We sell long-range camera drones to survey crews and experienced pilots. They now ask for a 7-inch FPV quadcopter, flown by radio through a live camera picture, that also lifts a real load.

1. Volume: 2,000 a year.
2. Payload: 2.5 kg, strapped close under the middle.
3. Mass ready to fly, with battery but no payload: 1.8 kg at most.
4. Thrust in bursts, with full payload: at least twice the take-off weight. The frame must stand this as often as the pilot calls for it.
5. Hover with full payload: at least 6 minutes on the pack our customers own. It is a 6S lithium polymer pack, 22.2 V, 8,000 mAh, 149 x 51 x 64 mm, 1.06 kg, with an XT60 plug.
6. Case: with propellers in any position and antennas fitted, it fits 480 x 480 x 170 mm.
7. Flight boards must be exchangeable: 30.5 x 30.5 mm pattern, M3.
8. It takes our stock radio parts: 19 mm analog camera with M2 side screws; 5.8 GHz transmitter on a 20 x 20 mm M2 pattern; SMA video antenna, 151 mm long; 915 MHz dipole, 141 mm across.
9. Camera tilt: set by hand from level to 40 degrees up.
10. We build the motors ourselves. They keep the usual interfaces: four M3 on a 19 mm circle, and a 5 mm propeller bore with an M5 nut.
11. Field repair with hex keys: a broken arm is changed without disturbing the boards or the other arms, and a rotor comes off for cleaning.
12. Use: dry weather, 0 to 40 °C, dust and rough grass.

Our shop and its suppliers cover sheet metal, moulding in plastics and rubber, 3D printing, casting, turning, milling, routing of wood and plastics, cold forming, grinding, coating and board assembly. We have no source of carbon-fibre sheet.

**Design reasoning**

**What the weight asks of each rotor**

At the brief's limits the aircraft takes off at 1.8 + 2.5 = 4.3 kg, or 42 N. Twice that is 84 N, so each rotor must give 21 N in bursts and 10.5 N in a hover. The design comes to 1.713 kg, so 4.21 kg or 41.3 N loaded, and 10.3 N a rotor.

I size the rotor for 25 N. That force at the end of an arm is the frame's worst load in flight.

**Where four discs, a pack and an antenna fit**

| Choice | Taken | Alternative | Why it loses |
|---|---|---|---|
| Motor rectangle | 210 x 248 mm | 230 x 230 mm, same diagonal | Blades would pass about 7 mm from the top plate's front corners; now it is about 15 mm |
| Frame | Four arms between two plates | One-piece cross | One broken arm scraps the frame and strips the boards |
| Pack | On top | Underneath | The payload would hang 64 mm lower, on legs longer by as much |
| Video antenna | Leaning 35° aft | Upright | 178 mm high, over the 170 mm limit |
| Sheet | Glass-epoxy laminate | Aluminium | Stiffer, but stays bent after a crash, and conducts beside the dipole |

The 180 mm discs leave 30 mm between front and rear blade tips. The lower plate runs forward to the camera and the middle plate runs aft to the transmitter, so neither is full length. Columns carry a top plate for the pack.

The payload hangs from two 12 mm straps, packed loose, through slots in the lower plate 53.5 mm ahead of the centre and 39.5 mm behind it. Of the 59 N at full thrust the front strap takes 59 x 39.5 / 93 = 25 N. At the column screws that bends the plate to 25 x 27.5 / (30 x 2.5² / 6) = 22 MPa.

**An arm that comes out alone**

Each arm has two screws of its own: one 45 mm from the centre, one up into a column. Its root is a fork round a board-stack screw. With two screws out and the stack screw eased, all from below, it slides out. The motor leads part at a plug on the arm. The arm is flat and plain, so one part serves all four corners, two of them turned over.

The arm is 5 mm thick and tapers from 15 to 10 mm wide. At the screw hole, if the plates take no bending, the stress is 25 N x 117.5 mm / (11.8 x 5² / 6) = 60 MPa. In a loaded hover it is 25 MPa. I allow glass-epoxy 100 MPa for lasting load, to be confirmed by a load test. Phenolic laminate is a quarter lighter, but I allow it only 50 MPa, and full thrust would go over that.

The arm also bends. With 18 GPa and a mean section of 145 mm⁴, 25 x 112.5³ / (3 x 18,000 x 145) gives about 4.5 mm at full thrust, where phenolic would give 12 mm. This is the frame's main weakness.

**Rotor, motor and the one screw**

I estimate 25 N for 0.29 N m at 21,500 rpm, to be tested. The shaft power is 0.29 x 2,251 rad/s = 653 W. An ideal disc of this size needs 500 W, so the estimate is possible but leaves modest room for losses.

- Peak torque: at 1,350 rpm/V the motor gives 7.07 mN m an ampere, so 45.8 A gives 0.32 N m against 0.29.
- Voltage: 21,500 / 1,350 = 15.9 V of the pack's 22.2 V.
- Loaded hover: 0.29 x 10.3 / 25 = 0.12 N m, against an estimated 0.2 N m lasting.

The motor drives directly. Fourteen magnets sit in a steel ring with a 1.2 mm wall, 0.2 mm from the bought stator. Two 685 bearings are bonded in the base. The shaft slides in them, and a washer and M3 screw at its foot carry the thrust into the lower one. An O-ring under the shaft's collar takes up the play. With that screw out, through an 8 mm hole in the arm, the rotor lifts off.

**The plugs set the lasting current**

I plan on 58 A for the loaded hover, an estimate to be tested. At 80% of the pack that is 8 x 0.8 / 58 x 60 = 6.6 minutes. The XT60 is listed at 60 A, which some makers allow only briefly, and each motor plug at 30 A, against 14 A rms in the hover. Full throttle draws 4 x 45.8 = 183 A, so the flight controller is to limit it to 3 s and then cut back to 75 A.

At 75 A a motor plug carries 14 x (75 / 58)^(2/3) = 16.6 A, too much for the next size down, which bears 15 A. The larger plug is 21 mm wide and stands nearly 4 mm over the arm on each side.

Two 12 AWG leads feed the speed controller, with slack to lift the top plate. Three 18 AWG leads go to each motor, out between the columns and along the arm.

**Camera and tail**

Two 2 mm cheeks stand in slots in the bottom and top plates. The camera pivots on one M2 screw a side, and a second, in a curved slot, clamps it anywhere from 0 to 45°. At the tail, one soft moulding stretches over the rear columns and holds the SMA jack and the dipole, so a knocked antenna gives way.

**How the pieces are made**

| Pieces | Material | Process, and what it asks |
|---|---|---|
| Arms, three plates, cheeks | Glass-epoxy laminate (FR4), bought in sheets of 5, 2.5 and 2 mm | Routed with carbide cutters, the dust drawn off; inside corners rounded or relieved for the cutter |
| Columns | Aluminium 6061-T6 | Turned; tapped from both ends |
| Motor base, bell cap | Aluminium 7075-T6 | Turned, then lugs, windows and magnet pockets milled |
| Magnet ring | Steel 11SMnPb30 | Turned and bored in one chucking |
| Shaft | Steel 42CrMo4 | Cold headed, rolled, hardened, ground |
| Propellers, two hands | PA6-GF30 | Injection moulded; drafted hub, bore reamed |
| Tail mount | TPU | Injection moulded; a slide on each side |
| Battery pads | Rubber | Die-cut from adhesive strip |
| Two boards | FR4 | Etched and assembled |

Glass-filled nylon is stiffer than polycarbonate, so the blades hold their pitch better. It breaks where polycarbonate would bend.

Bought parts are stators, magnets, bearings, O-rings, fasteners, grommets, the capacitor, plugs, leads, straps and the radio parts.

**Building and repair**

1. Lay the arms on the bottom plate, add the middle plate with its press nuts, and drive the screws from below.
2. Fit the built motors, then the soldered speed controller and the flight controller on grommets.
3. Fit the receiver, transmitter, camera in its cheeks, columns and tail mount.
4. Screw the battery socket into the top plate, and the plate onto the columns.
5. Fit pads, video antenna and propellers; strap on the pack.

To reach the boards, take off the pack, take out the top plate's eight screws and lift it on the slack leads, which give 25 mm. The socket's two screws free it altogether.

**Against the brief**

| Need | Verdict |
|---|---|
| 1. 2,000 a year | Processes chosen for it; not costed |
| 2. 2.5 kg payload | To be tested in the air: the hover needs 41% of calculated thrust, and the strap slots bear 2.5 x 9.81 x 2.4 = 59 N at full thrust, at 22 MPa. Missed on the ground: landing on the load is not safe, as told below |
| 3. 1.8 kg | To be weighed: 1.713 kg as modelled. The leads and the boards' components are not in that and may take 50 g, so the legs must stay within 37 g |
| 4. Thrust twice the weight | To be tested; calculated 100 / 41.3 = 2.4 |
| 4. Frame stands it repeatedly | To be tested over many repeated bursts; calculated 60 MPa in the arms at full thrust, against 100 allowed, without fatigue or the peak at the screw hole's edge. If an arm cracks, its root must be wider or thicker |
| 5. 6 minutes | To be tested; estimated 6.6, or 6.4 at the 1.8 kg limit |
| 6. Case | Met: about 421 x 428 x 154 mm, of 480 x 480 x 170 |
| 7, 8, 10. Interfaces | Met: boards 30.5 x 30.5 mm, M3; camera 19 mm, M2 at its sides; transmitter 20 x 20 mm, M2; seats for the SMA antenna and the dipole; motor four M3 on 19 mm, 5 mm shaft with M5 nut |
| 9. Tilt to 40° | Met: 0 to 45° |
| 11. Field repair | Met: two screws out and one eased for an arm, and four more to move its motor to the new one; one screw for a rotor |
| 12. Dust, heat and cold | To be tested, with the hover timed at 0 °C too, where the pack gives less; if it falls short, the pack must be warmed first |
| 12. Rough grass | Missed: without legs the blades turn about 30 mm over the ground, so the legs must also lift them clear of the grass |

Trade-offs, not all of which I accept:

- The frame is flexible. With about 70 g at its tip an arm's first mode is near 45 Hz, which will hold back the flight controller's tuning; in phenolic it would be 28 Hz. If the loaded aircraft can't be tuned to fly steadily, the arms need thicker sheet. The middle plate has an estimated margin of 2.2 at full thrust, where phenolic would leave 1.1. The glass-epoxy is a third heavier, and the frame is still to be load-tested.
- The XT60 runs close to its rating in a loaded hover, and over it in a climb. It must be measured for heat in 40 °C air, for as long as the pack lasts, at 58 x (4.3 / 4.21)^1.5 = 60 A, the hover's draw at the 1.8 kg limit, and at the 75 A that the flight controller allows after a burst, and with full bursts repeated, for which the least pause has still to be set. A limit of 60 A would leave nothing to climb with; 75 A gives (75 / 60)^(2/3) = 1.16 times the thrust of that hover. If the plug fails, better propellers must bring the draw down, since the customers' packs have this plug.
- The motors are open, so dust gets in and has to be cleaned out.
- There is no fuse, since a blown one would drop the aircraft. Pulling the plug isolates it.
- It has no legs and lands on its screw heads or its payload. On a load it can tip with its blades turning, so it needs wide-set legs, longer than the load is deep and removable for the case. This need is missed. The customers have to say how deep their loads are; then the legs' fixing, and what a hard landing does to the arms, have to be worked out.
- The dipole's ends lie about 14 mm under the rear blades. Grass or a knock can lift them into the blades, which would cost the radio link. This is still open: the tail mount must hold the ends down, or seat the dipole lower.

I hold back the release of the model that follows for the legs, for the dipole's ends, for the frame's load test and for the XT60's heat test.

design.py (build123d, millimetres) builds the pieces and their assembly, and ends with product, the parts list, where each made piece names the folder of its shop programs. Its other words: bodies: what moves as one, the first standing still; joins: how the copies of a body hold; joints: a tree, each at 0 in the pose drawn; holds_by: the pair that keeps a setting, or hand, or load; stops: copies that meet at the end of a range; cables: drawn only; order: each copy with the way it comes from, and how far; show: about six seconds of the product at work; in_place: wound, tied or threaded where it sits; yearly: how many are made in a year; spec: the ratings, loads, sizes and flows of such a product; drives: what moves each axis; tools: tool points with their payload; balances: it walks, flies, swims or balances; tolerances: datums, sizes and fits that matter, by piece. Part 1 of 2:

FILE: design.py
"""7-inch long-range FPV quadcopter. x points to the tail, y to the right, z up."""
import math

from build123d import *


# ---- Frame ----
MOTOR_X, MOTOR_Y = 105, 124
ARM_R = math.hypot(MOTOR_X, MOTOR_Y)
ARM_ANGLE = math.degrees(math.atan2(MOTOR_Y, MOTOR_X))
PLATE_T, ARM_T, CHEEK_T = 2.5, 5, 2
LAMINATE = "FR4"  # glass-epoxy sheet without copper
COLUMN_D, COLUMN_L, COLUMN_EDGE = 5, 23, 0.2
FRONT_COLUMN_L = COLUMN_L + PLATE_T + ARM_T
COLUMN_THREAD, COLUMN_DRILL = 7, 9.5  # depths at each end
BOTTOM_Z = 3  # it stands on the heads of its screws
ARM_Z = BOTTOM_Z + PLATE_T
MIDDLE_Z = ARM_Z + ARM_T
DECK_Z = MIDDLE_Z + PLATE_T
TOP_Z = DECK_Z + COLUMN_L
ROOF_Z = TOP_Z + PLATE_T
FRONT_COLUMN, MID_COLUMN, REAR_COLUMN = (-95, 15), (26, 15), (101, 9.5)
STACK = 30.5  # the 30.5 x 30.5 pattern of flight boards
ARM_SCREW_R = 45
M2_HOLE, M25_HOLE, M3_HOLE, PRESS_NUT_HOLE = 2.2, 2.7, 3.2, 4.2
M3_CORE = 2.5
PRESS_NUT_H = 1.5
ARM_ROOT_W, ARM_NECK_W, ARM_PAD_W, ARM_TIP = 15, 10, 23, 30.5
ARM_GAP = 0.1  # of each root from the centre lines
ARM_FORK = 4  # the slot by which each root slides off its stack screw
SHAFT_CLEAR_D = 8
EAR_R, WAIST_Y = 50, 23
CORNER_R = 1.2  # least inside radius of the plates' windows
TAB_X, TAB_L, TAB_PLAY, TAB_RELIEF = -88.5, 5, 0.06, 0.8  # the cheeks' tabs, in milled slots
SHEET_PLAY = 0.2  # the slots locate the cheeks by their inner faces, and leave room outside for a thick sheet
NIP = 0.04  # the cheeks' shoulders and the tail mount's sleeves stand proud of the columns: the plates clamp them
SPARE_BAY_X, SPARE_PATTERNS = -53.5, (20, 25.5)  # the M2 patterns of small boards
MOUNT_SLOT = (-79, 16, 12, 2.4)  # x, y, length, width: for the strap of an action camera
LOAD_SLOT_X, LOAD_SLOT = (SPARE_BAY_X, 39.5), (13, 13, 2.4)  # x of each pair; y, length, width: for the payload's two straps

# ---- Motor 2807, z from its foot ----
MOTOR_PCD = 19  # the M3 pattern of 28 mm motors
BASE_D, BASE_T, BASE_LUG_R, BASE_HUB_R = 26, 3, 3.5, 8
TUBE_D, TUBE_STEP_D, TUBE_H, TUBE_BORE = 13.5, 15, 15, 9.8
BEARING_ID, BEARING_OD, BEARING_W = 5, 11, 5  # 685
BEARING_SEAT = BEARING_OD + 0.02  # room for the retaining compound
BEARING_RINGS = (6.9, 7.4)  # outside of the inner ring, inside of the outer
BALL_PCD, BALL_D, BALL_PLAY = 8, 1.6, 0.04
PRELOAD_CORD, PRELOAD_GAP = 1, 0.78  # an O-ring under the shaft's collar takes up the bearings' play and loads both with about 5 N
BEARING_Z = (1, TUBE_H - PRELOAD_GAP - BEARING_W)
STATOR_D, STATOR_H, STATOR_Z, SLOTS = 28, 7, 6, 12
YOKE_D, TOOTH_W, SHOE_T, SLOT_MOUTH, END_TURN = 16.6, 2.4, 1, 1.6, 2
POLES, AIR_GAP, MAGNET_H, MAGNET_ARC = 14, 0.2, 8, 20
BELL_D, RING_ID, RING_Z, RING_H = 33.4, 31, 3.5, 12
SPIGOT_H, SPIGOT_ID = 2, 29
FINGER_W, FINGER_H = 1.3, 1.5  # the cap's fingers between the magnets
CAP_Z = RING_Z + RING_H
CAP_UNDER, CAP_RIM, CAP_H, CAP_BEVEL = 0.5, 2, 3.5, 1.1  # heights above the ring, and the rim's bevel
CAP_HUB_D, SPOKES, SPOKE_W, WINDOW_D = 14, 6, 2.4, (15, 28.6)
MOTOR_H = CAP_Z + CAP_H
SEAT_D, COLLAR_D, JOURNAL_D = 5.5, 9, BEARING_ID - 0.01  # the collar's ground face holds the cap square; the journal is g6 and slides in the bearings
KNURL_D, KNURL_PITCH = SEAT_D + 0.08, 0.5  # the shaft's seat has a straight knurl (DIN 82 RAA): its crests bite into the cap and bear the lock nut's torque
SHAFT_TOP, SHAFT_THREAD = 33, 9  # M5 x 0.8, the standard propeller shaft
PROP_NUT_H, PROP_NUT_THREAD = 6, 4.4
SHAFT_FOOT = BEARING_Z[0]  # the washer seats on the shaft and carries the thrust into the lower inner ring
SHAFT_TAP, SHAFT_DRILL = 6.5, 9  # M3 in its foot
PRESS, GLUE, LEAD_IN = 0.03, 0.04, 0.3
WASHER_T = 0.5

# ---- Propeller 7 x 4, three blades ----
PROP_D, PROP_PITCH, BLADES = 180, 101.6, 3
HUB_D, HUB_H, HUB_BORE, HUB_DRAFT = 13.6, 7, 5.03, 0.7  # the bore is reamed for the 5 mm shaft
HUB_POCKETS = (6, 4.65, 1.8, 5)  # count, radius, diameter, depth
BLADE_SLOPE, CAMBER, BLADE_ROOT_R = 0.36, 0.04, 0.6
BLADE = [  # radius, trailing edge, leading edge, height of the trailing edge, thickness, thickness of the trailing edge
    (5, -3.3, 4.0, 2.2, 3.6, 0.8), (10, -3.9, 6.0, 1.8, 3.2, 0.8), (20, -5.5, 8.4, 1.0, 2.5, 0.6), (30, -6.5, 9.7, 0.6, 2.1, 0.4),
    (40, -5.8, 10.4, 0.8, 1.8, 0.4), (50, -4.3, 10.5, 1.4, 1.6, 0.4), (60, -2.7, 10.0, 2.0, 1.4, 0.4), (70, -1.3, 8.9, 2.1, 1.2, 0.4),
    (80, -0.4, 6.9, 2.1, 0.95, 0.4), (86, -0.1, 5.0, 2.0, 0.8, 0.4), (PROP_D / 2, 0, 2.6, 2.0, 0.6, 0.4),
]
ROTORS = [  # name, side in x, side in y, sense (1 is anticlockwise from above), angle of the first blade
    ("front left", -1, -1, 1, -21), ("front right", -1, 1, -1, 21), ("rear right", 1, 1, 1, 46.5), ("rear left", 1, -1, -1, -46.5),
]

# ---- Along each arm ----
PLUG_R, PLUG_L, PLUG_W, PLUG_H, PLUG_COVER = 80.3, 24, 21, 8.2, 4.7  # MT60 pair, wider than the arm
PLUG_SEAM, PLUG_SEAM_X = 0.3, 5
SLEEVE_R, SLEEVE_W, SLEEVE_H, SLEEVE_T = (98, 141), 9, 4.6, 0.6
LEAD_D = LEAD_PITCH = 2.3  # 18 AWG, side by side
SOLDER_H = 0.8  # the joint holds the lead this far under its pad, clear of the transistors

# ---- Board stack ----
BOARD_T, BOARD_HOLE = 1.6, 4
GROMMET_D, GROMMET_H = 6, 2.8  # as squeezed by the nuts
ESC_Z = DECK_Z + PRESS_NUT_H + GROMMET_H
FC_Z = ESC_Z + BOARD_T + 2 * GROMMET_H
STACK_NUT_Z = FC_Z + BOARD_T + GROMMET_H
STACK_SCREW_L = 32  # through the nut's insert
ESC_W, ESC_TAIL, ESC_EAR_Y, ESC_NOTCH = 41, 24, 12, (17.5, 5.5)
FC_W = 37
PHASE_PADS, PHASE_Y = (2.1, 6, 9.9), 18.4
BATTERY_PAD = (20.5, 8.75)  # plus on the right
PHASE_HOLE, BATTERY_HOLE, CAP_HOLE = 1.6, 2.8, 0.9  # the leads are soldered through them
CAP_D, CAP_L, CAP_AT, CAP_LEG = 10, 20, (19, 16.5), (15.5, 2.5)  # 1000 uF
LEG_D, LEG_SLEEVE_D, LEG_LOOP = 0.6, 1.1, 2.4  # its sleeved legs dip in a slack loop and enter the board from below
BED_L, BED_W, BED_T = 21, 8.4, 2  # it lies in a window of the middle plate, bedded in adhesive
ESC_PLUG_Y, CAMERA_PLUG_Y, VTX_PLUG_Y, RX_PLUG_Y, PLUG_RISE = 3.5, -7.5, -4, 4.5, 1.5  # JST SH sockets

# ---- Camera, video transmitter, receiver ----
CAMERA_W, CAMERA_AT, CAMERA_TILT = 19, (-89, 22), 32  # the 19 mm micro camera, M2 at its sides
CAMERA_BODY, LENS_D, LENS_L = (-7, 7.5), 14, 26
CAMERA_RANGE, CAMERA_LOCK = 45, 5  # the second screw runs in a curved slot behind the pivot
CAMERA_SOCKET = (9, -5, 5)
CHEEK_Y = CAMERA_W / 2 + CHEEK_T / 2
TAB_SLOT_Y = CHEEK_Y + SHEET_PLAY / 2
VTX_X, VTX_PATTERN, VTX_W, VTX_H, VTX_SINK_H = 61, 20, 31, 14, 7.5  # the 20 x 20 pattern, M2
VTX_ENDS, VTX_COAX = (-21, 32), (25, -9, 11.3)
VTX_PLUG_L = 2  # what its JST SH plug stands out when mated
RX_AT, RX_W, RX_T = (88, 4), 12, 3  # with its foam tape

# ---- Tail; u runs aft and down from the video antenna's axis, w along it from the top of the SMA nut ----
ANTENNA_AT, ANTENNA_LEAN, ANTENNA_L = (134, 26.6), 35, 151
SMA_D, SMA_PITCH, SMA_AF, SMA_NUT_H, SMA_HOLE = 6.35, 0.706, 8, 2, 6.5  # SMA, 1/4-36
JACK_HEX_H, JACK_OUTLET, JACK_OUTLET_L = 2, 11, 5
MOUNT_W, MOUNT_WALL, MOUNT_DRAFT = 34.6, 2.4, 1
MOUNT_SLEEVE_D, MOUNT_BORE, BRIDGE_X, BRIDGE_T = 8.6, (5.2, 4.8), (-4.3, 2), 2.4  # the bores narrow upward and stretch over the columns
POST_U, POST_TOP, FLANK_W = (-12, -1.6), -0.6, (-25, -13.3)  # each flank is an arm from its sleeve, and a post up to the cross piece
VENTS, VENT_RIB = [(-9.8, -3.8, -14, -3), (-18, -12.4, -22.5, -16)], 1.2  # from and to in u, from and to in w
CROSS_T, CROSS_LOBE, CROSS_NOTCH = 2.6, (8, 8.5), 5  # the flat cross piece carries the SMA jack
TRAY_U, TRAY_W, TRAY_TOP, TRAY_H, TRAY_WALL, TRAY_R = (-18.5, -7.5), 25, 1, 10.3, 1.6, 4  # the seat of an optional buzzer, with an apron below it
APRON_GAP = (11, 3.3)  # width and height, over the antenna's lead
TIE_HOLES = [(-11.8, 7.3, 3), (-1.5, 8, 3)]  # u, y, diameter: for cable ties, and they drain the tray
DIPOLE_AT, DIPOLE_L, DIPOLE_HUB_D, DIPOLE_NECK_D, WHIP_D = (116, 15.5), 141, 4.4, 3, 1.8
CLIP_D, CLIP_Y, CLIP_BORE, CLIP_MOUTH = 6, 19.4, 2.8, 2.2  # the clips squeeze the dipole's necks, and its hub lies between the flanks

# ---- Battery ----
PAD_L, PAD_W, PAD_T, PAD_R, PAD_X, PAD_Y = 20, 7, 3, 2, (-44, -10, 42), 14  # they keep the pack off the screws' heads
BATTERY_X, BATTERY_L, BATTERY_W, BATTERY_H, BATTERY_R = -2.5, 149, 51, 64, 2
BATTERY_Z = ROOF_Z + PAD_T
BATTERY_LEAD_Z, POWER_LEAD_D = 98, 4  # 12 AWG
BALANCE_AT, BALANCE_PLUG = (-28, 93), (8, 9, 18.4)  # the balance plug lies against the right flank
BALANCE_FLANGE, BALANCE_PITCH = (2.5, 1.6), 2.5  # its grip's length, and the step by which it stands proud; JST XH
BALANCE_LEAD_D, BALANCE_LEAD_Z = 1.2, 99  # its seven wires lie flat under two straps
STRAP_X, STRAP_PITCH, STRAP_W, STRAP_T, STRAP_NOTCH_Y = 2.5, 43, (16, 12), 1, 18.3
STRAP_FOLD = 22
XT60_X, XT60_L, XT60_W, XT60_PINS, XT60_SCREWS = 88, 15.8, 8.2, 7.2, 23  # the XT60 plug
CUP_AT, CUP_D, CUP_DEPTH = (-8, -7.5), 5.2, 4  # the mouths of the socket's angled, sheathed solder cups


def bends(corners, closed):
    """For corners (point, radius): where each one's arc starts, its middle and its end."""
    out = []
    for k, (p, r) in enumerate(corners):
        if not r or not closed and k in (0, len(corners) - 1):
            out.append((p,))
            continue
        a, b = ((corners[(k + step) % len(corners)][0] - p).normalized() for step in (-1, 1))
        half = math.radians(a.get_angle(b)) / 2
        run = r / math.tan(half)
        out.append((p + a * run, p + (a + b).normalized() * (r / math.sin(half) - r), p + b * run))
    return out


def outline(corners, r=0.0, plane=Plane.XY):
    """A face through corners (x, y) or (x, y, radius); those without a radius take r."""
    turns = bends([(Vector(c[0], c[1]), c[2] if len(c) > 2 else r) for c in corners], True)
    edges = []
    for turn, after in zip(turns, turns[1:] + turns[:1]):
        if len(turn) == 3:
            edges.append(Edge.make_three_point_arc(*turn))
        edges.append(Edge.make_line(turn[-1], after[0]))
    face = Face(Wire(edges))
    return plane * (face if face.normal_at().Z > 0 else -face)


def flipped(corners):
    return [(c[0], -c[1], *c[2:]) for c in corners]


def both_halves(half):
    """The right half's corners, followed by their mirror images."""
    return half + flipped([c for c in reversed(half) if c[1]])


def pair(x, y):
    return [(x, y), (x, -y)]


def four(x, y):
    return pair(x, y) + pair(-x, y)


def turned(x, y, angle):
    c, s = math.cos(math.radians(angle)), math.sin(math.radians(angle))
    return x * c - y * s, x * s + y * c


def on_arm(along, across):
    """A point of the rear right arm, in the frame."""
    return turned(along, across, ARM_ANGLE)


def in_arm(x, y):
    return turned(x, y, -ARM_ANGLE)


def profile(points):
    """A half section (radius, z), to be revolved about z."""
    return outline(points, plane=Plane.XZ)


def drill_point(d):
    return d / 2 / math.tan(math.radians(59))


# ---------------------------------------------------------------- Frame
STACK_HOLES = four(STACK / 2, STACK / 2)
ARM_SCREWS = four(*on_arm(ARM_SCREW_R, 0))
MID_COLUMNS = four(*MID_COLUMN)
MOTOR_HOLES = [turned(MOTOR_PCD / 2, 0, 45 + 90 * k) for k in range(4)]
VTX_HOLES = [(VTX_X + x, y) for x, y in four(VTX_PATTERN / 2, VTX_PATTERN / 2)]
NOSE = [(-90, 6.5, 3), (-94, 7.5, 3), (-99, 11, 2), (-99, 19.5, 4)]
TAIL = [(93, 17.7, 6), (106, 12.5, 4), (106, 6, 3), (103, 0, 4)]


def ear():
    """The corners of a plate's ear over the rear right arm, from the waist round to the back."""
    half = ARM_ROOT_W / 2
    waist = (WAIST_Y - on_arm(0, half)[1]) / on_arm(1, 0)[1]
    return [(*on_arm(u, v), r) for u, v, r in ((waist, half, 10), (EAR_R, half, 4.5), (EAR_R, -half, 4.5), (39, -half, 3))]


def front_ear():
    return [(-x, y, r) for x, y, r in reversed(ear())]


def tab_slots():
    """For the cheeks' tabs; the corners are relieved sideways, for the cutter."""
    length, width = TAB_L + TAB_PLAY, CHEEK_T + TAB_PLAY + SHEET_PLAY
    with BuildSketch() as slots:
        with Locations(*pair(TAB_X, TAB_SLOT_Y)):
            Rectangle(length, width)
            with GridLocations(length - 2 * TAB_RELIEF, width, 2, 2):
                Circle(TAB_RELIEF)
    return slots.sketch


def mount_slots():
    with BuildSketch() as slots:
        with Locations(*pair(*MOUNT_SLOT[:2])):
            SlotOverall(*MOUNT_SLOT[2:])
    return slots.sketch


def load_slots():
    """The payload's straps lie across the bottom plate, clear of the arms."""
    with BuildSketch() as slots:
        with Locations(*[at for x in LOAD_SLOT_X for at in pair(x, LOAD_SLOT[0])]):
            SlotOverall(*LOAD_SLOT[1:])
    return slots.sketch


def bed_window():
    with BuildSketch() as window:
        with Locations((CAP_AT[0] + CAP_L / 2, 0)):
            RectangleRounded(BED_L, BED_W, 2)
    return window.sketch


def make_arm():
    """With its two own screws out and the stack screw eased, all from below, it slides out from between the plates."""
    root, neck, pad = ARM_ROOT_W / 2, ARM_NECK_W / 2, ARM_PAD_W / 2
    side = [(EAR_R, root, 30), (ARM_R - 12, neck, 1.8), (ARM_R - 10.5, pad, 3.5), (ARM_R - 4.5, pad, 3), (ARM_R - 2, pad - 1.8, 2),
            (ARM_R + 2, pad - 1.8, 2), (ARM_R + 4.5, pad, 3), (ARM_R + 9, pad, 5), (ARM_R + ARM_TIP, 0, 4)]
    (along, across), half = in_arm(*STACK_HOLES[0]), ARM_FORK / 2
    mitre, *prongs = [(ARM_GAP - on_arm(0, v)[k]) / on_arm(1, 0)[k] for v, k in ((root, 0), (across - half, 1), (across + half, 0))]
    fork = [(prongs[0], across - half, 1), (along + half, across - half, half - 0.1), (along + half, across + half, half - 0.1), (prongs[1], across + half, 1)]
    # the roots meet in the middle, and a lobe takes the column's screw
    heel = [(38, -root, 4), (*in_arm(30.5, 11.5), 4), (*in_arm(14, ARM_GAP), 3), *fork, (mitre, root, 3)]
    with BuildPart() as arm:
        extrude(outline(both_halves(side) + heel), ARM_T)
        extrude(outline(both_halves([(ARM_R + 11.5, 7.5), (ARM_R + 25, 0)]), 1.7), ARM_T, mode=Mode.SUBTRACT)
        with Locations((ARM_SCREW_R, 0), in_arm(*MID_COLUMN), *[(ARM_R + x, y) for x, y in MOTOR_HOLES]):
            Hole(M3_HOLE / 2)
        with Locations((ARM_R, 0)):
            Hole(SHAFT_CLEAR_D / 2)
    return arm.part


def make_bottom_plate():
    half = NOSE + [(-56, 19.5, 2), (-53, 17.3, 2), (-37.5, 17.3, 3)] + front_ear() + ear() + [(37.5, 17.3, 3), (48, 17.3, 4)]
    with BuildPart() as plate:
        extrude(outline(both_halves(half)), PLATE_T)
        extrude(tab_slots() + mount_slots() + load_slots(), PLATE_T, mode=Mode.SUBTRACT)
        with Locations(*STACK_HOLES, *ARM_SCREWS, *MID_COLUMNS, *pair(*FRONT_COLUMN)):
            Hole(M3_HOLE / 2)
        with Locations(*[(SPARE_BAY_X + x, y) for side in SPARE_PATTERNS for x, y in four(side / 2, side / 2)]):
            Hole(M2_HOLE / 2)
    return plate.part


def make_middle_plate():
    half = [(-28, 0, 5), (-32, 8, 4), (-32, 17, 4)] + front_ear() + ear() + [(38, 19, 4)] + TAIL
    with BuildPart() as plate:
        extrude(outline(both_halves(half)), PLATE_T)
        with BuildSketch():
            Circle(6)
            add(bed_window())
            with Locations((VTX_X, 0)):
                RectangleRounded(26, 11, 3)
        extrude(amount=PLATE_T, mode=Mode.SUBTRACT)
        with Locations(*STACK_HOLES, *ARM_SCREWS):
            Hole(PRESS_NUT_HOLE / 2)
        with Locations(*MID_COLUMNS, *pair(*REAR_COLUMN)):
            Hole(M3_HOLE / 2)
        with Locations(*VTX_HOLES):
            Hole(M2_HOLE / 2)
    return plate.part


def make_top_plate():
    edge, notch = 20.5, STRAP_NOTCH_Y
    half = NOSE + [(-58, edge), (-54, notch), (-32, notch), (-29, edge), (-9, edge), (-6, notch), (11, notch), (14, edge), (28, edge), (31, notch), (58, notch), (62, 19)] + TAIL
    windows = [
        [(-36, 2.5), (-35, 5.5), (-29, 10, 3), (-24, 10, 6), (-15, 8, 10), (4, 7), (8, 2.5)],
        [(9.5, 7.7), (15, 7.7), (20.5, 1.3), (14.5, 1.3)],
        [(2.5, 15.3), (8, 15.3), (12.5, 11), (7, 11)],
        [(55, 15.3), (60, 15.3), (63.5, 11.8), (58.5, 11.8)],
    ]
    rear_pair = [(23, 0), (30, 8.5, 3), (36, 8, 10), (68, 10, 4), (74, 7, 2), (75, 2.5), (32, 2.5, 2), (30, 0)]  # joined in a chevron, round a tongue
    with BuildPart() as plate:
        extrude(outline(both_halves(half), 2), PLATE_T)
        extrude(tab_slots() + mount_slots(), PLATE_T, mode=Mode.SUBTRACT)
        for window in windows:
            extrude([outline(side, CORNER_R) for side in (window, flipped(window))], PLATE_T, mode=Mode.SUBTRACT)
        extrude(outline(both_halves(rear_pair), CORNER_R), PLATE_T, mode=Mode.SUBTRACT)
        with BuildSketch():
            with Locations((XT60_X, 0)):
                RectangleRounded(XT60_W + 0.6, XT60_L + 0.6, CORNER_R)
        extrude(amount=PLATE_T, mode=Mode.SUBTRACT)
        with Locations(*pair(*FRONT_COLUMN), *MID_COLUMNS, *pair(*REAR_COLUMN)):
            Hole(M3_HOLE / 2)
        with Locations(*pair(XT60_X, XT60_SCREWS / 2)):
            Hole(M25_HOLE / 2)
    return plate.part


def make_camera_cheek():
    """Lies flat, with the camera's pivot as its origin."""
    low, high, tab = ARM_Z - NIP - CAMERA_AT[1], TOP_Z + NIP - CAMERA_AT[1], TAB_X - CAMERA_AT[0]
    windows = [
        [(-24, -0.5), (-8, -0.5), (-17.5, -13)],
        [(-14, -12.8), (-4, -12.8), (-5.5, -2)],
        [(-0.5, -13), (9.5, -13), (0.5, -4.5)],
        [(-23, 3.5), (-6, 3.5), (-12, 11)],
        [(-8.5, 11), (3.5, 11), (-1, 3.5)],
    ]
    with BuildPart() as cheek:
        with BuildSketch():
            add(outline([(-30.5, 3.5, 3.5), (-13, high, 5), (6.5, high, 0.5), (13.5, low + 2.5, 2), (13.5, low, 0.5), (-20, low, 4)]))
            with Locations((tab, (low + high) / 2)):
                Rectangle(TAB_L, FRONT_COLUMN_L + 2 * PLATE_T)
            with Locations(*[(tab + side * (TAB_L / 2 + CORNER_R), y) for side in (-1, 1) for y in (low, high)]):
                Circle(CORNER_R, mode=Mode.SUBTRACT)  # reliefs that let the shoulders seat
            SlotArc(Edge.make_circle(CAMERA_LOCK, start_angle=-CAMERA_RANGE, end_angle=0), M2_HOLE, mode=Mode.SUBTRACT)
        extrude(amount=CHEEK_T)
        extrude([outline(window, CORNER_R) for window in windows], CHEEK_T, mode=Mode.SUBTRACT)
        Hole(M2_HOLE / 2)
    return cheek.part


def column(length):
    r, core = COLUMN_D / 2, M3_CORE / 2
    end = [(0, COLUMN_DRILL), (core, COLUMN_DRILL - drill_point(M3_CORE)), (core, COLUMN_THREAD), (1.5, COLUMN_THREAD), (1.5, 0), (r - COLUMN_EDGE, 0), (r, COLUMN_EDGE)]
    with BuildPart() as post:
        revolve(profile(end + [(x, length - z) for x, z in reversed(end)]), Axis.Z)
    return post.part


def make_column():
    return column(COLUMN_L)


def make_front_column():
    return column(FRONT_COLUMN_L)


# ---------------------------------------------------------------- Motor
def base_foot():
    """The four lugs; the leads and the cooling air pass between them."""
    with BuildSketch() as foot:
        Circle(BASE_HUB_R)
        for angle in (45, -45):
            SlotCenterToCenter(MOTOR_PCD, 2 * BASE_LUG_R, rotation=angle)
        fillet(foot.vertices().filter_by(lambda v: math.hypot(v.X, v.Y) < BASE_HUB_R + 0.1), 2.2)
    return foot.sketch


def make_motor_base():
    seat, bore, tube, c = BEARING_SEAT / 2, TUBE_BORE / 2, TUBE_D / 2, LEAD_IN
    low, high = BEARING_Z[0] + BEARING_W, BEARING_Z[1]
    with BuildPart() as base:
        extrude(base_foot(), BASE_T)
        revolve(profile([(0, BASE_T), (TUBE_STEP_D / 2, BASE_T), (TUBE_STEP_D / 2, STATOR_Z), (tube, STATOR_Z), (tube, TUBE_H - c), (tube - c, TUBE_H), (0, TUBE_H)]), Axis.Z)
        revolve(profile([(0, 0), (seat + c, 0), (seat, c), (seat, low), (bore, low), (bore, high), (seat, high), (seat, TUBE_H - c), (seat + c, TUBE_H), (0, TUBE_H)]), Axis.Z, mode=Mode.SUBTRACT)
        with Locations(*MOTOR_HOLES):
            Hole(1.5)  # M3
    return base.part


def cap_windows():
    with BuildSketch() as windows:
        Circle(WINDOW_D[1] / 2)
        Circle(WINDOW_D[0] / 2, mode=Mode.SUBTRACT)
        for k in range(SPOKES // 2):
            Rectangle(BELL_D, SPOKE_W, rotation=k * 360 / SPOKES, mode=Mode.SUBTRACT)
        fillet(windows.vertices(), 1.7)
    return windows.sketch


def magnet_pockets():
    """What is cut from the end of the spigot; a finger stays between each two magnets."""
    with BuildSketch() as pockets:
        Circle(BELL_D / 2)
        Circle(SPIGOT_ID / 2 - 1, mode=Mode.SUBTRACT)
        with PolarLocations(RING_ID / 2, POLES, start_angle=MAGNET_ARC / 2 + 180 / POLES):
            Rectangle(6, FINGER_W, mode=Mode.SUBTRACT)
    return pockets.sketch


def make_bell_cap():
    """z = 0 is the shoulder on which the magnet ring stops."""
    r, spigot, seat, end, c = BELL_D / 2, (RING_ID + PRESS) / 2, SEAT_D / 2, -SPIGOT_H - FINGER_H, LEAD_IN
    with BuildPart() as cap:
        revolve(profile([(seat, CAP_H), (CAP_HUB_D / 2, CAP_H), (r - CAP_BEVEL, CAP_RIM), (r, CAP_RIM - CAP_BEVEL), (r, 0), (spigot, 0), (spigot, end + c),
                         (spigot - c, end), (SPIGOT_ID / 2, end), (SPIGOT_ID / 2, CAP_UNDER), (seat + c, CAP_UNDER), (seat, CAP_UNDER + c)]), Axis.Z)
        extrude(cap_windows(), CAP_H, mode=Mode.SUBTRACT)
        extrude(Pos(0, 0, end) * magnet_pockets(), FINGER_H, mode=Mode.SUBTRACT)
    return cap.part


def make_magnet_ring():
    with BuildPart() as ring:
        Cylinder(BELL_D / 2, RING_H, align=(Align.CENTER, Align.CENTER, Align.MIN))
        Hole(RING_ID / 2)
        chamfer(ring.edges().filter_by(GeomType.CIRCLE).sort_by(SortBy.RADIUS)[:2], LEAD_IN)
    return ring.part


def make_motor_shaft():
    """z as in the motor. The propeller's nut draws the collar tight under the cap. With the screw out of its foot, the bell lifts off."""
    foot, under, c = SHAFT_FOOT, CAP_Z + CAP_UNDER, LEAD_IN
    journal, seat, core = JOURNAL_D / 2, KNURL_D / 2, M3_CORE / 2
    with BuildPart() as shaft:
        revolve(profile([(0, foot + SHAFT_DRILL), (core, foot + SHAFT_DRILL - drill_point(M3_CORE)), (core, foot + SHAFT_TAP), (1.5, foot + SHAFT_TAP), (1.5, foot),
                         (journal - c, foot), (journal, foot + c), (journal, TUBE_H), (COLLAR_D / 2, TUBE_H), (COLLAR_D / 2, under), (seat, under), (seat, MOTOR_H - 2 * c),
                         (2.5, MOTOR_H - c), (2.5, SHAFT_TOP - 0.5), (2, SHAFT_TOP), (0, SHAFT_TOP)]), Axis.Z)
    return shaft.part


def make_stator_core():
    with BuildPart() as core:
        with BuildSketch():
            Circle(STATOR_D / 2)
            Circle(STATOR_D / 2 - SHOE_T, mode=Mode.SUBTRACT)
            with PolarLocations(STATOR_D / 2, SLOTS, start_angle=180 / SLOTS):
                Rectangle(4 * SHOE_T, SLOT_MOUTH, mode=Mode.SUBTRACT)
            for k in range(SLOTS // 2):
                Rectangle(STATOR_D - SHOE_T, TOOTH_W, rotation=k * 360 / SLOTS)
            Circle(YOKE_D / 2)
            Circle((TUBE_D + GLUE) / 2, mode=Mode.SUBTRACT)
        extrude(amount=STATOR_H)
    return core.part


def make_winding():
    """Twelve coils, their links and the joint to the three leads; z as in the core."""
    inner, outer = YOKE_D / 2 + 0.3, STATOR_D / 2 - SHOE_T - 0.4
    with BuildPart() as coil:
        for r, width in ((inner, 4.3), (outer, 6.1)):
            with BuildSketch(Plane.YZ.offset(r)):
                with Locations((0, STATOR_H / 2)):
                    RectangleRounded(width, STATOR_H + 2 * END_TURN, 1.8)
        loft()
        Box(STATOR_D, TOOTH_W, STATOR_H, align=(Align.CENTER, Align.CENTER, Align.MIN), mode=Mode.SUBTRACT)
    with BuildPart() as winding:
        with PolarLocations(0, SLOTS):
            add(coil.part)
        revolve(profile([(inner - 0.5, -1.4), (inner + 0.8, -1.4), (inner + 0.8, -0.6), (inner - 0.5, -0.6)]), Axis.Z)
        with Locations((-outer + 0.9, 0, -3)):
            Box(1.4, 2 * LEAD_PITCH + 1, 3.6)
    return winding.part


def make_magnet():
    inner, outer = STATOR_D / 2 + AIR_GAP, (RING_ID - GLUE) / 2
    with BuildPart() as magnet:
        revolve(profile([(inner, 0), (outer, 0), (outer, MAGNET_H), (inner, MAGNET_H)]), Axis.Z, MAGNET_ARC)
    return magnet.part


def make_preload_ring():
    with BuildPart() as ring:
        Torus((BEARING_ID + PRELOAD_CORD) / 2, PRELOAD_CORD / 2)
    return ring.part


def bearing_ring(outside, inside, ball_d, mode):
    with BuildPart() as ring:
        add(tube(outside, inside, BEARING_W))
        with Locations((0, 0, BEARING_W / 2)):
            Torus(BALL_PCD / 2, ball_d / 2, mode=mode)
    return ring.part


def tube(outside, inside, length):
    with BuildPart() as ring:
        Cylinder(outside / 2, length, align=(Align.CENTER, Align.CENTER, Align.MIN))
        Hole(inside / 2)
    return ring.part


# ---------------------------------------------------------------- Propeller
def blade_line(row, c, side=0):
    """The point at c of the chord (0 trailing, 1 leading edge) on the blade's back (side 1), face (-1) or mean line (0)."""
    r, trailing, leading, z, thickness, edge = row
    chord, x = leading - trailing, 1 - c
    mean = z + chord * (c * min(PROP_PITCH / (2 * math.pi * r), BLADE_SLOPE) + 4 * CAMBER * c * x)
    swell = 2.969 * math.sqrt(x) - 1.26 * x - 3.516 * x ** 2 + 2.843 * x ** 3 - 1.036 * x ** 4  # the NACA four-digit form, 1 at its thickest
    return Vector(r, trailing + c * chord, mean + side * ((thickness - 0.3 * edge) * swell + edge * x) / 2)


def blade_section(row):
    """An aerofoil: one curve from the trailing edge over the back, round the nose and along the face."""
    steps = range(-8, 9)
    points = [blade_line(row, 1 - (k / 8) ** 2, 1 if k < 0 else -1) for k in steps]
    return Face(Wire([Edge.make_spline(points, parameters=list(steps)), Edge.make_line(points[-1], points[0])]))


def make_propeller_ccw():
    count, at, d, depth = HUB_POCKETS
    lean = math.tan(math.radians(HUB_DRAFT))
    with BuildPart() as blade:
        loft([blade_section(row) for row in BLADE])
    with BuildPart() as pocket:
        revolve(profile([(0, 0), (d / 2, 0), (d / 2 - depth * lean, depth, 0.5), (0, depth)]), Axis.Z)
    with BuildPart() as propeller:
        Cone(HUB_D / 2, HUB_D / 2 - HUB_H * lean, HUB_H, align=(Align.CENTER, Align.CENTER, Align.MIN))
        with PolarLocations(0, BLADES):
            add(blade.part)
        fillet(propeller.edges(Select.NEW).filter_by(GeomType.BSPLINE), BLADE_ROOT_R)
        with Locations(Rot(180, 0, 0)):
            CounterSinkHole(HUB_BORE / 2, HUB_BORE / 2 + LEAD_IN, counter_sink_angle=90)
        with PolarLocations(at, count, start_angle=30):
            add(pocket.part, mode=Mode.SUBTRACT)
    return propeller.part


def make_propeller_cw():
    return mirror(make_propeller_ccw(), Plane.XZ)


def make_propeller_nut():
    with BuildPart() as nut:
        with BuildSketch():
            RegularPolygon(4, 6, major_radius=False)
        extrude(amount=PROP_NUT_THREAD)
        revolve(profile([(0, 0), (5.9, 0), (5.9, 0.7), (3.9, 1.6), (3.9, PROP_NUT_H, 0.9), (0, PROP_NUT_H)]), Axis.Z)
        Hole(2.5)
    return nut.part


# ---------------------------------------------------------------- Boards
ESC_OUTLINE = both_halves([(-ESC_W / 2, ESC_W / 2, 4), (ESC_W / 2, ESC_W / 2, 4), (ESC_W / 2, ESC_EAR_Y, 1), (ESC_TAIL, ESC_EAR_Y, 1.5), (ESC_TAIL, ESC_NOTCH[1], 1.5), (*ESC_NOTCH, 1)])
FC_OUTLINE = both_halves([(-FC_W / 2, FC_W / 2, 3), (FC_W / 2, FC_W / 2, 3)])


def stack_board(corners):
    with BuildPart() as board:
        extrude(outline(corners), BOARD_T)
        with Locations(*STACK_HOLES):
            Hole(BOARD_HOLE / 2)
    return board.part


def make_speed_controller():
    with BuildPart() as board:
        add(stack_board(ESC_OUTLINE))
        with Locations(*[at for x in PHASE_PADS for at in four(x, PHASE_Y)]):
            Hole(PHASE_HOLE / 2)
        with Locations(*pair(*BATTERY_PAD)):
            Hole(BATTERY_HOLE / 2)
        with Locations(*pair(*CAP_LEG)):
            Hole(CAP_HOLE / 2)
    return board.part


def make_flight_controller():
    return stack_board(FC_OUTLINE)


def make_grommet():
    """z = 0 is the board's underside."""
    r, waist = GROMMET_D / 2, BOARD_HOLE / 2
    with BuildPart() as grommet:
        revolve(profile([(1.5, -GROMMET_H), (r, -GROMMET_H, 0.6), (r, 0), (waist, 0), (waist, BOARD_T), (r, BOARD_T), (r, BOARD_T + GROMMET_H, 0.6), (1.5, BOARD_T + GROMMET_H)]), Axis.Z)
    return grommet.part


def make_capacitor():
    """Lies along x from the middle of its sealed end."""
    pad, board, r = CAP_LEG[0] - CAP_AT[0], ESC_Z - CAP_AT[1], 0.7
    with BuildPart() as capacitor:
        Cylinder(CAP_D / 2, CAP_L, rotation=(0, 90, 0), align=(Align.CENTER, Align.CENTER, Align.MIN))
        fillet(capacitor.edges().filter_by(GeomType.CIRCLE), r)
        for _, y in pair(*CAP_LEG):
            with BuildLine() as loop:
                FilletPolyline((0, y, 0), (-1, y, 0), (-1, y, -LEG_LOOP), (pad, y, -LEG_LOOP), (pad, y, board), radius=r)
            with BuildSketch(Plane.YZ):
                with Locations((y, 0)):
                    Circle(LEG_SLEEVE_D / 2)
            sweep(path=loop.line)
            with Locations((pad, y, board)):
                Cylinder(LEG_D / 2, BOARD_T + 0.4, align=(Align.CENTER, Align.CENTER, Align.MIN))
    return capacitor.part


def make_capacitor_bed():
    """Soft adhesive between the can and its window; z = 0 is the top of the middle plate."""
    with BuildPart() as bed:
        extrude(bed_window(), -BED_T)
        with Locations((CAP_AT[0], 0, CAP_AT[1] - DECK_Z)):
            Cylinder(CAP_D / 2, CAP_L, rotation=(0, 90, 0), align=(Align.CENTER, Align.CENTER, Align.MIN), mode=Mode.SUBTRACT)
    return bed.part


# ---------------------------------------------------------------- Camera, transmitter, receiver
def camera_screws(y):
    return [Pos(x, side * y, 0) * Rot(-90 * side, 0, 0) for side in (1, -1) for x in (0, CAMERA_LOCK)]


def make_camera():
    """Looks along -x; the origin is its pivot."""
    front, back = CAMERA_BODY
    r = LENS_D / 2
    with BuildPart() as camera:
        with BuildSketch(Plane.YZ.offset(front)):
            RectangleRounded(CAMERA_W, CAMERA_W, 3)
        extrude(amount=back - front)
        chamfer(camera.faces().sort_by(Axis.X)[0].edges(), 1.5)
        revolve(outline([(front, 0), (front, r), (-13, r), (-13, r + 0.5), (-15, r + 0.5), (-15, 6), (-20, 6), (-21, r), (-LENS_L, r, 0.5), (-LENS_L, 5.5), (1 - LENS_L, 5.5), (1 - LENS_L, 0)]), Axis.X)
        with Locations(CAMERA_SOCKET):
            Box(CAMERA_SOCKET[0] - back, 5.5, 3, align=(Align.MAX, Align.CENTER, Align.CENTER))
        with Locations(*camera_screws(CAMERA_W / 2)):
            Hole(1, 4)  # M2
    return camera.part


def make_camera_lens():
    with BuildPart() as lens:
        with BuildSketch():
            with BuildLine():
                rim = Polyline((-LENS_L - 0.4, 0), (1 - LENS_L, 0), (1 - LENS_L, 5.5), (0.6 - LENS_L, 5.5))
                RadiusArc(rim @ 1, rim @ 0, -15.6)
            make_face()
        revolve(axis=Axis.X)
    return lens.part


def make_transmitter_sink():
    with BuildPart() as sink:
        with BuildSketch(Plane.XY.offset(VTX_SINK_H)):
            RectangleRounded(38, VTX_W, 2)
        extrude(amount=-2)
        with BuildSketch():
            with GridLocations(5, 1, 7, 1):
                Rectangle(2.2, VTX_W)
            with GridLocations(VTX_PATTERN, VTX_PATTERN, 2, 2):
                Circle(2.3)
        extrude(amount=VTX_SINK_H)
        with GridLocations(VTX_PATTERN, VTX_PATTERN, 2, 2):
            Hole(1, 5)  # M2
    return sink.part


def make_transmitter_board():
    front, back = VTX_ENDS
    top = VTX_SINK_H + BOARD_T
    with BuildPart() as board:
        extrude(outline(both_halves([(front, VTX_W / 2), (19, VTX_W / 2), (19, 7), (back, 7)]), 1.5, Plane.XY.offset(VTX_SINK_H)), BOARD_T)
        with BuildSketch(Plane.XY.offset(top)):
            with Locations((-2, 0)):
                RectangleRounded(22, 22, 2)  # cover and fan
        extrude(amount=VTX_H - top)
        with Locations((-2, 0, VTX_H)):
            Hole(9, 1)
        with Locations((front, VTX_PLUG_Y, top)):
            Box(4.5, 7, 2 * PLUG_RISE, align=(Align.MIN, Align.CENTER, Align.MIN))
            with Locations((0, 0, PLUG_RISE)):
                Box(VTX_PLUG_L, 6, 2.8, align=(Align.MAX, Align.CENTER, Align.CENTER))  # the lead's plug in its socket
        with Locations((13.5, VTX_COAX[1], top)):
            Box(5, 4.4, 4.4, align=(Align.CENTER, Align.CENTER, Align.MIN))  # MMCX socket
        with Locations((-2, 0, top)):
            with GridLocations(5, 26.5, 6, 2):
                Box(3, 2, 1.2, align=(Align.CENTER, Align.CENTER, Align.MIN))
    return board.part


def make_coax_plug():
    """The MMCX plug in its boot; the origin is where the lead leaves it."""
    with BuildPart() as plug:
        revolve(outline([(-9, 0), (-9, 2.2), (-4, 2.2), (0, 1.3), (0, 0)]), Axis.X)
    return plug.part


def make_receiver():
    with BuildPart() as receiver:
        Box(RX_W, RX_W, RX_T, align=(Align.CENTER, Align.CENTER, Align.MIN))
        fillet(receiver.edges().filter_by(Axis.X).group_by(Axis.Z)[-1], 1)
    return receiver.part


# ---------------------------------------------------------------- Tail
MOUNT_AT = Vector(REAR_COLUMN[0], 0, DECK_Z)


def leaning(origin):
    """z along the video antenna, x aft and down."""
    s, c = turned(1, 0, 90 - ANTENNA_LEAN)
    return Plane(origin, x_dir=(c, 0, -s), z_dir=(s, 0, c))


ANTENNA = leaning((ANTENNA_AT[0], 0, ANTENNA_AT[1]))


TRAY = leaning(ANTENNA.origin - MOUNT_AT)  # in the tail mount: x is u, z is w
FLANK = Plane(TRAY.origin, x_dir=TRAY.x_dir, z_dir=(0, -1, 0))  # x is u, y is w
MOUNT_H, CROSS_TOP, CROSS_UNDER, TRAY_UNDER = COLUMN_L + NIP, -SMA_NUT_H, -SMA_NUT_H - CROSS_T, TRAY_TOP - TRAY_H
MOUNT_LEAN, UPRIGHT = (math.tan(math.radians(a)) for a in (MOUNT_DRAFT, ANTENNA_LEAN + 3 * MOUNT_DRAFT))  # u for each mm of w: walls that the mould draws along z


def flank_line(inset):
    """The right flank from above: out of its sleeve, flared, then straight aft."""
    y = MOUNT_W / 2 - inset
    return [(0.8 * inset, REAR_COLUMN[1] + 3 - 0.8 * inset), (9.5 + 0.3 * inset, y, 6 - inset), (2 * MOUNT_W, y)]


def tray_ring(inset, w, front=0.0, back=0.0):
    """The tray's outline at w, set in by inset; its front and its back may lie further aft."""
    y = TRAY_W / 2 - inset
    return outline(both_halves([(TRAY_U[1] - inset + back, y), (TRAY_U[0] + inset + front, y)]), TRAY_R - inset, TRAY.offset(w))


def flank_vents():
    """Two windows, each with a diagonal rib."""
    with BuildSketch() as vents:
        for u0, u1, w0, w1 in VENTS:
            cut = VENT_RIB / 2 * math.hypot(u1 - u0, w1 - w0)
            du, dw = cut / (w1 - w0), cut / (u1 - u0)
            add(outline([(u0, w0 + dw), (u1 - du, w1), (u0, w1)], 0.6))
            add(outline([(u0 + du, w0), (u1, w0), (u1, w1 - dw)], 0.6))
    return FLANK * vents.sketch


def clip_keyhole():
    """The dipole snaps in from below."""
    with BuildSketch(Plane.XZ) as keyhole:
        with Locations((DIPOLE_AT[0] - MOUNT_AT.X, DIPOLE_AT[1] - MOUNT_AT.Z)):
            Circle(CLIP_BORE / 2)
            add(outline([(-CLIP_MOUTH / 2, 0), (-CLIP_MOUTH / 2, -1.5), (-CLIP_MOUTH / 2 - 0.4, -8), (CLIP_MOUTH / 2 + 0.4, -8), (CLIP_MOUTH / 2, -1.5), (CLIP_MOUTH / 2, 0)]))
    return keyhole.sketch


def make_tail_mount():
    """The origin lies between the feet of the rear columns."""
    y, r, (front, back), middle = REAR_COLUMN[1], MOUNT_SLEEVE_D / 2, POST_U, (MOUNT_W - MOUNT_WALL) / 2
    low, high = FLANK_W
    side = [(-33, high), (front, high, 1), (front, POST_TOP, 1), (back, POST_TOP, 2.2), (back, -19, 3), (-5.5, low, 0.6), (-33, low)]
    with BuildPart() as flank:
        extrude(outline(flank_line(0) + flank_line(MOUNT_WALL + 0.5)[::-1], plane=Plane.XY.offset(-5)), MOUNT_H + 10)
        inside = flank_line(MOUNT_WALL - (MOUNT_H / 2 + 5) * MOUNT_LEAN)
        extrude(outline([(inside[0][0], 0), (inside[-1][0], 0), *inside[::-1]], plane=Plane.XY.offset(-5)), MOUNT_H + 10, taper=MOUNT_DRAFT, mode=Mode.SUBTRACT)  # drafted for the core
        extrude(outline(side, plane=FLANK), MOUNT_W, both=True, mode=Mode.INTERSECT)
        with BuildSketch(Plane.XZ.offset(-middle)):
            with Locations((DIPOLE_AT[0] - MOUNT_AT.X, DIPOLE_AT[1] - MOUNT_AT.Z)):
                Circle(CLIP_D / 2)
        extrude(amount=middle - CLIP_Y)
        extrude(clip_keyhole(), MOUNT_W, both=True, mode=Mode.SUBTRACT)
        extrude(flank_vents(), MOUNT_W, both=True, mode=Mode.SUBTRACT)
    with BuildPart() as mount:
        # the apron, and the webs that tie it to the posts
        extrude(tray_ring(-TRAY_H * MOUNT_LEAN, TRAY_UNDER), CROSS_TOP - TRAY_UNDER, taper=MOUNT_DRAFT)
        with Locations(TRAY * Pos(front, 0, TRAY_UNDER)):
            Box(TRAY_WALL, 2 * middle, CROSS_UNDER - TRAY_UNDER, align=(Align.MIN, Align.CENTER, Align.MIN))
            with Locations((TRAY_WALL, 0, 0)):
                Box(MOUNT_W, MOUNT_W, CROSS_UNDER - TRAY_UNDER, align=(Align.MIN, Align.CENTER, Align.MIN), mode=Mode.SUBTRACT)
        extrude(tray_ring(TRAY_WALL - TRAY_H * MOUNT_LEAN, TRAY_UNDER), CROSS_UNDER - TRAY_UNDER, taper=MOUNT_DRAFT, mode=Mode.SUBTRACT)
        with Locations(TRAY * Pos(TRAY_U[0], 0, TRAY_UNDER)):
            Box(3 * TRAY_WALL, *APRON_GAP, align=(Align.CENTER, Align.CENTER, Align.MIN), mode=Mode.SUBTRACT)

        # the flat cross piece, notched between two lobes, and the tray's rim on it
        inner, rim = MOUNT_W / 2 - MOUNT_WALL + 0.1, TRAY_TOP - CROSS_TOP
        edge = [(front, inner), (back - 1, inner), (*CROSS_LOBE, 3.5), (CROSS_NOTCH, 3, 4)]
        extrude(outline(both_halves(edge), plane=TRAY.offset(CROSS_UNDER)), CROSS_T)
        loft([tray_ring(-rim * MOUNT_LEAN, CROSS_TOP, back=rim * UPRIGHT), tray_ring(rim * MOUNT_LEAN, TRAY_TOP)])
        loft([tray_ring(TRAY_WALL + rim * MOUNT_LEAN, CROSS_TOP, front=rim * UPRIGHT), tray_ring(TRAY_WALL, TRAY_TOP)], mode=Mode.SUBTRACT)
        flat, under = -SMA_AF / 2 - 0.15, CROSS_UNDER - JACK_HEX_H  # a ledge keeps the jack from turning
        extrude(outline([(flat, CROSS_UNDER), (flat, under), (flat - 1.2, under), (flat - 1.2 - JACK_HEX_H * UPRIGHT, CROSS_UNDER)], plane=FLANK), SMA_AF / 2, both=True)
        with Locations(TRAY * Pos(0, 0, CROSS_TOP)):
            Hole(SMA_HOLE / 2, CROSS_T)
        for u, across, d in TIE_HOLES:
            with Locations(*[TRAY.from_local_coords((*at, CROSS_TOP)) for at in pair(u, across)]):
                Cone(d / 2 + 0.2, d / 2 - 0.2, 5 * CROSS_T, mode=Mode.SUBTRACT)

        add([flank.part, flank.part.mirror(Plane.XZ)])
        with Locations(*pair(0, y)):
            Cone(r - MOUNT_H * MOUNT_LEAN / 2, r, MOUNT_H, align=(Align.CENTER, Align.CENTER, Align.MIN))
        with Locations((BRIDGE_X[0], 0, MOUNT_H)):  # the antenna leads pass under the bridge
            Box(BRIDGE_X[1] - BRIDGE_X[0], 2 * y, BRIDGE_T, align=(Align.MIN, Align.CENTER, Align.MAX))
        with Locations(*pair(0, y)):
            Cone(MOUNT_BORE[0] / 2, MOUNT_BORE[1] / 2, MOUNT_H, align=(Align.CENTER, Align.CENTER, Align.MIN), mode=Mode.SUBTRACT)
    return mount.part


def hexagon(af, z0, z1, bore):
    with BuildPart() as nut:
        with BuildSketch(Plane.XY.offset(z0)):
            RegularPolygon(af / 2, 6, major_radius=False, rotation=30)
            Circle(bore / 2, mode=Mode.SUBTRACT)
        extrude(amount=z1 - z0)
    return nut.part

def make_sma_jack():
    """An angled bulkhead jack; z = 0 is the top of its nut."""
    under = CROSS_UNDER - JACK_HEX_H
    with BuildPart() as jack:
        add(hexagon(SMA_AF, under, CROSS_UNDER, 1))
        revolve(profile([(0, 5), (SMA_D / 2, 5), (SMA_D / 2, under), (2.6, under), (2.6, -JACK_OUTLET - 2, 0.5), (0, -JACK_OUTLET - 2)]), Axis.Z)
        with BuildSketch(Plane.YZ):
            with Locations((0, -JACK_OUTLET)):
                Circle(1.5)
        extrude(amount=-JACK_OUTLET_L)
    return jack.part


def make_video_antenna():
    head, stem = 6.7, 1.6
    with BuildPart() as antenna:
        revolve(profile([(0, 5), (SMA_D / 2, 5), (SMA_D / 2, 7.5), (2.8, 7.5), (2.8, 22.5), (2.2, 23.5), (2.2, 27.5), (stem, 29.5), (stem, ANTENNA_L - 17), (3, ANTENNA_L - 16.5),
                         (3.5, ANTENNA_L - 14), (head, ANTENNA_L - 14, 1.5), (head, ANTENNA_L, 1.2), (0, ANTENNA_L)]), Axis.Z)
    return antenna.part


def make_dipole():
    half, hub, neck, shoulder = DIPOLE_L / 2, DIPOLE_HUB_D / 2, DIPOLE_NECK_D / 2, MOUNT_W / 2 - MOUNT_WALL
    side = [(hub, shoulder), (neck, shoulder), (neck, CLIP_Y), (WHIP_D / 2, CLIP_Y), (WHIP_D / 2, half - 18), (1.5, half - 18), (1.5, half, 0.8), (0, half)]
    with BuildPart() as dipole:
        revolve(outline(both_halves(side)), Axis.Y)
        with BuildSketch(Plane.YZ):
            Circle(1.5)
        extrude(amount=-6)
    return dipole.part


# ---------------------------------------------------------------- Battery and power
PAD_OUTLINE = both_halves([(-PAD_L / 2, PAD_W / 2, PAD_R), (PAD_L / 2, PAD_W / 2, PAD_R)])


def make_battery_pad():
    with BuildPart() as pad:
        extrude(outline(PAD_OUTLINE), PAD_T)
    return pad.part


def make_battery():
    end, side = BATTERY_L / 2, BATTERY_W / 2
    recess = both_halves([(-16.5, 0, 80), (-15, 17, 5), (0, 21.5, 32), (15, 17, 5), (16.5, 0, 80)])
    with BuildPart() as battery:
        extrude(outline(both_halves([(-end, side - 6, 4), (9 - end, side, 8), (end - 9, side, 8), (end, side - 6, 4)])), BATTERY_H)
        fillet(battery.edges().filter_by(Plane.XY), BATTERY_R)
        for way in (-1, 1):  # the opening of the shrink wrap at each end
            extrude(outline(recess, plane=Plane((way * end, 0, 33), x_dir=(0, 1, 0), z_dir=(-way, 0, 0))), 2.5, mode=Mode.SUBTRACT)
            fillet(battery.faces().sort_by(Axis.X)[0 if way < 0 else -1].inner_wires()[0].edges(), 1.2)
        with Locations(*[(0, y, BATTERY_H + 0.5) for y in (-21.5, -18, 18, 21.5)]):  # the cells' edges under the wrap
            Cylinder(1.1, BATTERY_L - 20, rotation=(0, 90, 0), mode=Mode.SUBTRACT)
    return battery.part


def make_balance_plug():
    """Seven poles, with a stepped grip at the leads' end; y = 0 is the battery's flank."""
    (length, thick, width), (grip, step) = BALANCE_PLUG, BALANCE_FLANGE
    back, half = length / 2, width / 2
    side = [(-back, half - 0.8), (0.8 - back, half), (back - grip, half), (back - grip, half + step, 0.5), (back, half + step, 0.5)]
    with BuildPart() as plug:
        extrude(outline(both_halves(side), plane=Plane.XZ), thick, dir=(0, 1, 0))
        with BuildSketch(Plane.XZ.offset(-thick)):  # the guide ribs stay
            with Locations((-grip, 0)):
                with GridLocations(1, 2 * BALANCE_PITCH, 1, 3):
                    Rectangle(length, 2 * BALANCE_PITCH - 1)
        extrude(amount=0.8, mode=Mode.SUBTRACT)
        with BuildSketch(Plane.YZ.offset(-back)):  # the contacts' mouths
            with Locations((thick / 2, 0)):
                with GridLocations(1, BALANCE_PITCH, 1, 7):
                    Rectangle(1.2, 1.2)
        extrude(amount=4, mode=Mode.SUBTRACT)
    return plug.part


def strap(width):
    """Round the battery and the top plate, and on the right over the balance lead; z = 0 is the battery's underside."""
    side, under, lead = BATTERY_W / 2, TOP_Z - BATTERY_Z, BALANCE_LEAD_Z - BATTERY_Z - 4 * BALANCE_LEAD_D
    inside = [(STRAP_NOTCH_Y, under, 0), (side, 0, 1.5), (side, BATTERY_H, BATTERY_R)]
    outside = [(STRAP_NOTCH_Y + 0.3, under - STRAP_T, 1), (side + STRAP_T, -0.5, 2.5), (side + STRAP_T, BATTERY_H + STRAP_T, BATTERY_R + STRAP_T)]
    with BuildPart() as loop:
        for half, mode in ((outside, Mode.ADD), (inside, Mode.SUBTRACT)):
            flank, *top = half[-1]
            right = half[:-1] + [(flank, lead - 10, 10), (flank + BALANCE_LEAD_D, lead, 10), (flank + BALANCE_LEAD_D, *top)]
            extrude(outline(right + [(-y, z, r) for y, z, r in reversed(half)], plane=Plane.YZ), width / 2, both=True, mode=mode)
        with Locations((0, side + STRAP_T, 12)):  # the end that is folded back, and the buckle
            Box(width, STRAP_T, STRAP_FOLD, align=(Align.CENTER, Align.MIN, Align.MIN))
            with Locations((0, 0, STRAP_FOLD)):
                Box(width + 4, 2 * STRAP_T, 7, align=(Align.CENTER, Align.MIN, Align.MIN))
    return loop.part


def xt60_shape(inset, z):
    """Two corners at the minus pin are cut off, which keys the plug."""
    w, h = XT60_W / 2 - inset, XT60_L / 2 - inset
    return outline([(w, h), (-w, h), (-w, 2.5 - h), (2.5 - w, -h), (w - 2.5, -h), (w, 2.5 - h)], 0.6, Plane.XY.offset(z))


def make_battery_socket():
    """z = 0 is the underside of the top plate."""
    with BuildPart() as socket:
        extrude(xt60_shape(0, -7), 7 + PLATE_T)
        with BuildSketch():
            SlotCenterToCenter(XT60_SCREWS, 7, rotation=90)
        extrude(amount=-3.5)
        with BuildSketch(Plane.YZ.offset(CUP_AT[0])):
            with Locations((0, CUP_AT[1])):
                SlotCenterToCenter(XT60_PINS, CUP_D)
        extrude(amount=XT60_W / 2 - 1 - CUP_AT[0])
        extrude(xt60_shape(0.8, -5), 5 + PLATE_T, mode=Mode.SUBTRACT)
        with Locations(*[(0, y, -5) for _, y in pair(0, XT60_PINS / 2)]):
            Cylinder(1.75, 3, align=(Align.CENTER, Align.CENTER, Align.MIN))  # pins
        with Locations(*[Pos(CUP_AT[0], y, CUP_AT[1]) * Rot(0, -90, 0) for _, y in pair(0, XT60_PINS / 2)]):
            Hole(POWER_LEAD_D / 2 + 0.05, CUP_DEPTH)
        with Locations(*pair(0, XT60_SCREWS / 2)):
            Hole(1.25)  # M2.5
    return socket.part


def make_battery_plug():
    with BuildPart() as plug:
        extrude(xt60_shape(0.85, -5), 5 + PLATE_T)
        extrude(xt60_shape(0, PLATE_T), 9.5)
        with Locations(*[(x, 0, PLATE_T + 5) for x in (-XT60_W / 2, XT60_W / 2)]):
            Box(1, XT60_PINS + 1, 6, mode=Mode.SUBTRACT)  # finger grips
        with Locations(*[(0, y, -5) for _, y in pair(0, XT60_PINS / 2)]):
            Hole(1.75, 3)
    return plug.part


def make_motor_plug():
    """A mated MT60 pair, lying along x."""
    with BuildPart() as plug:
        with BuildSketch(Plane.YZ):
            RectangleRounded(PLUG_W, PLUG_H, 1.6)
        extrude(amount=PLUG_L / 2, both=True)
        with BuildSketch(Plane.YZ.offset(-PLUG_SEAM_X), Plane.YZ.offset(PLUG_SEAM_X)):
            Rectangle(2 * PLUG_W, 2 * PLUG_H)
            RectangleRounded(PLUG_W - 2 * PLUG_SEAM, PLUG_H - 2 * PLUG_SEAM, 1.6 - PLUG_SEAM, mode=Mode.SUBTRACT)
        extrude(amount=PLUG_SEAM / 2, both=True, mode=Mode.SUBTRACT)
    return plug.part


def make_plug_cover():
    with BuildPart() as cover:
        with BuildSketch(Plane.YZ):
            RectangleRounded(PLUG_W - 0.6, PLUG_H - 0.4, 1.6)
        extrude(amount=PLUG_COVER)
        chamfer(cover.faces().sort_by(Axis.X)[-1].edges(), 0.5)
    return cover.part


def make_lead_sleeve():
    with BuildPart() as sleeve:
        with BuildSketch(Plane.YZ):
            RectangleRounded(SLEEVE_W, SLEEVE_H, 1.6)
            RectangleRounded(SLEEVE_W - 2 * SLEEVE_T, SLEEVE_H - 2 * SLEEVE_T, 1, mode=Mode.SUBTRACT)
        extrude(amount=SLEEVE_R[1] - SLEEVE_R[0])
    return sleeve.part


# ---------------------------------------------------------------- Standard parts
def screw(d, length, head, key):
    """head: its half section, from the rim of the bearing face to the top."""
    top = head[-1][1]
    with BuildPart() as part:
        revolve(profile([(0, -length), (0.38 * d, -length), (d / 2, 0.12 * d - length), (d / 2, 0), *head, (0, top)]), Axis.Z)
        with BuildSketch(Plane.XY.offset(top)):
            RegularPolygon(key / 2, 6, major_radius=False)
        extrude(amount=-0.55 * top, mode=Mode.SUBTRACT)
    return part.part


def cap_screw(d, length):
    """ISO 4762."""
    r, key = {2: (1.9, 1.5), 3: (2.75, 2.5)}[d]
    return screw(d, length, [(r, 0), (r, 0.9 * d), (r - 0.1 * d, d)], key)


def button_screw(d, length):
    """ISO 7380."""
    r, h, key = {2.5: (2.35, 1.4, 1.5), 3: (2.85, 1.65, 2)}[d]
    return screw(d, length, [(r, 0), (r, 0.15 * h), (0.8 * r, 0.75 * h, 0.5 * d), (0.45 * r, h)], key)


def make_press_nut():
    with BuildPart() as nut:
        revolve(profile([(1.5, -0.9), (PRESS_NUT_HOLE / 2, -0.9), (PRESS_NUT_HOLE / 2, 0), (3.15, 0), (3.15, PRESS_NUT_H), (1.5, PRESS_NUT_H)]), Axis.Z)
    return nut.part
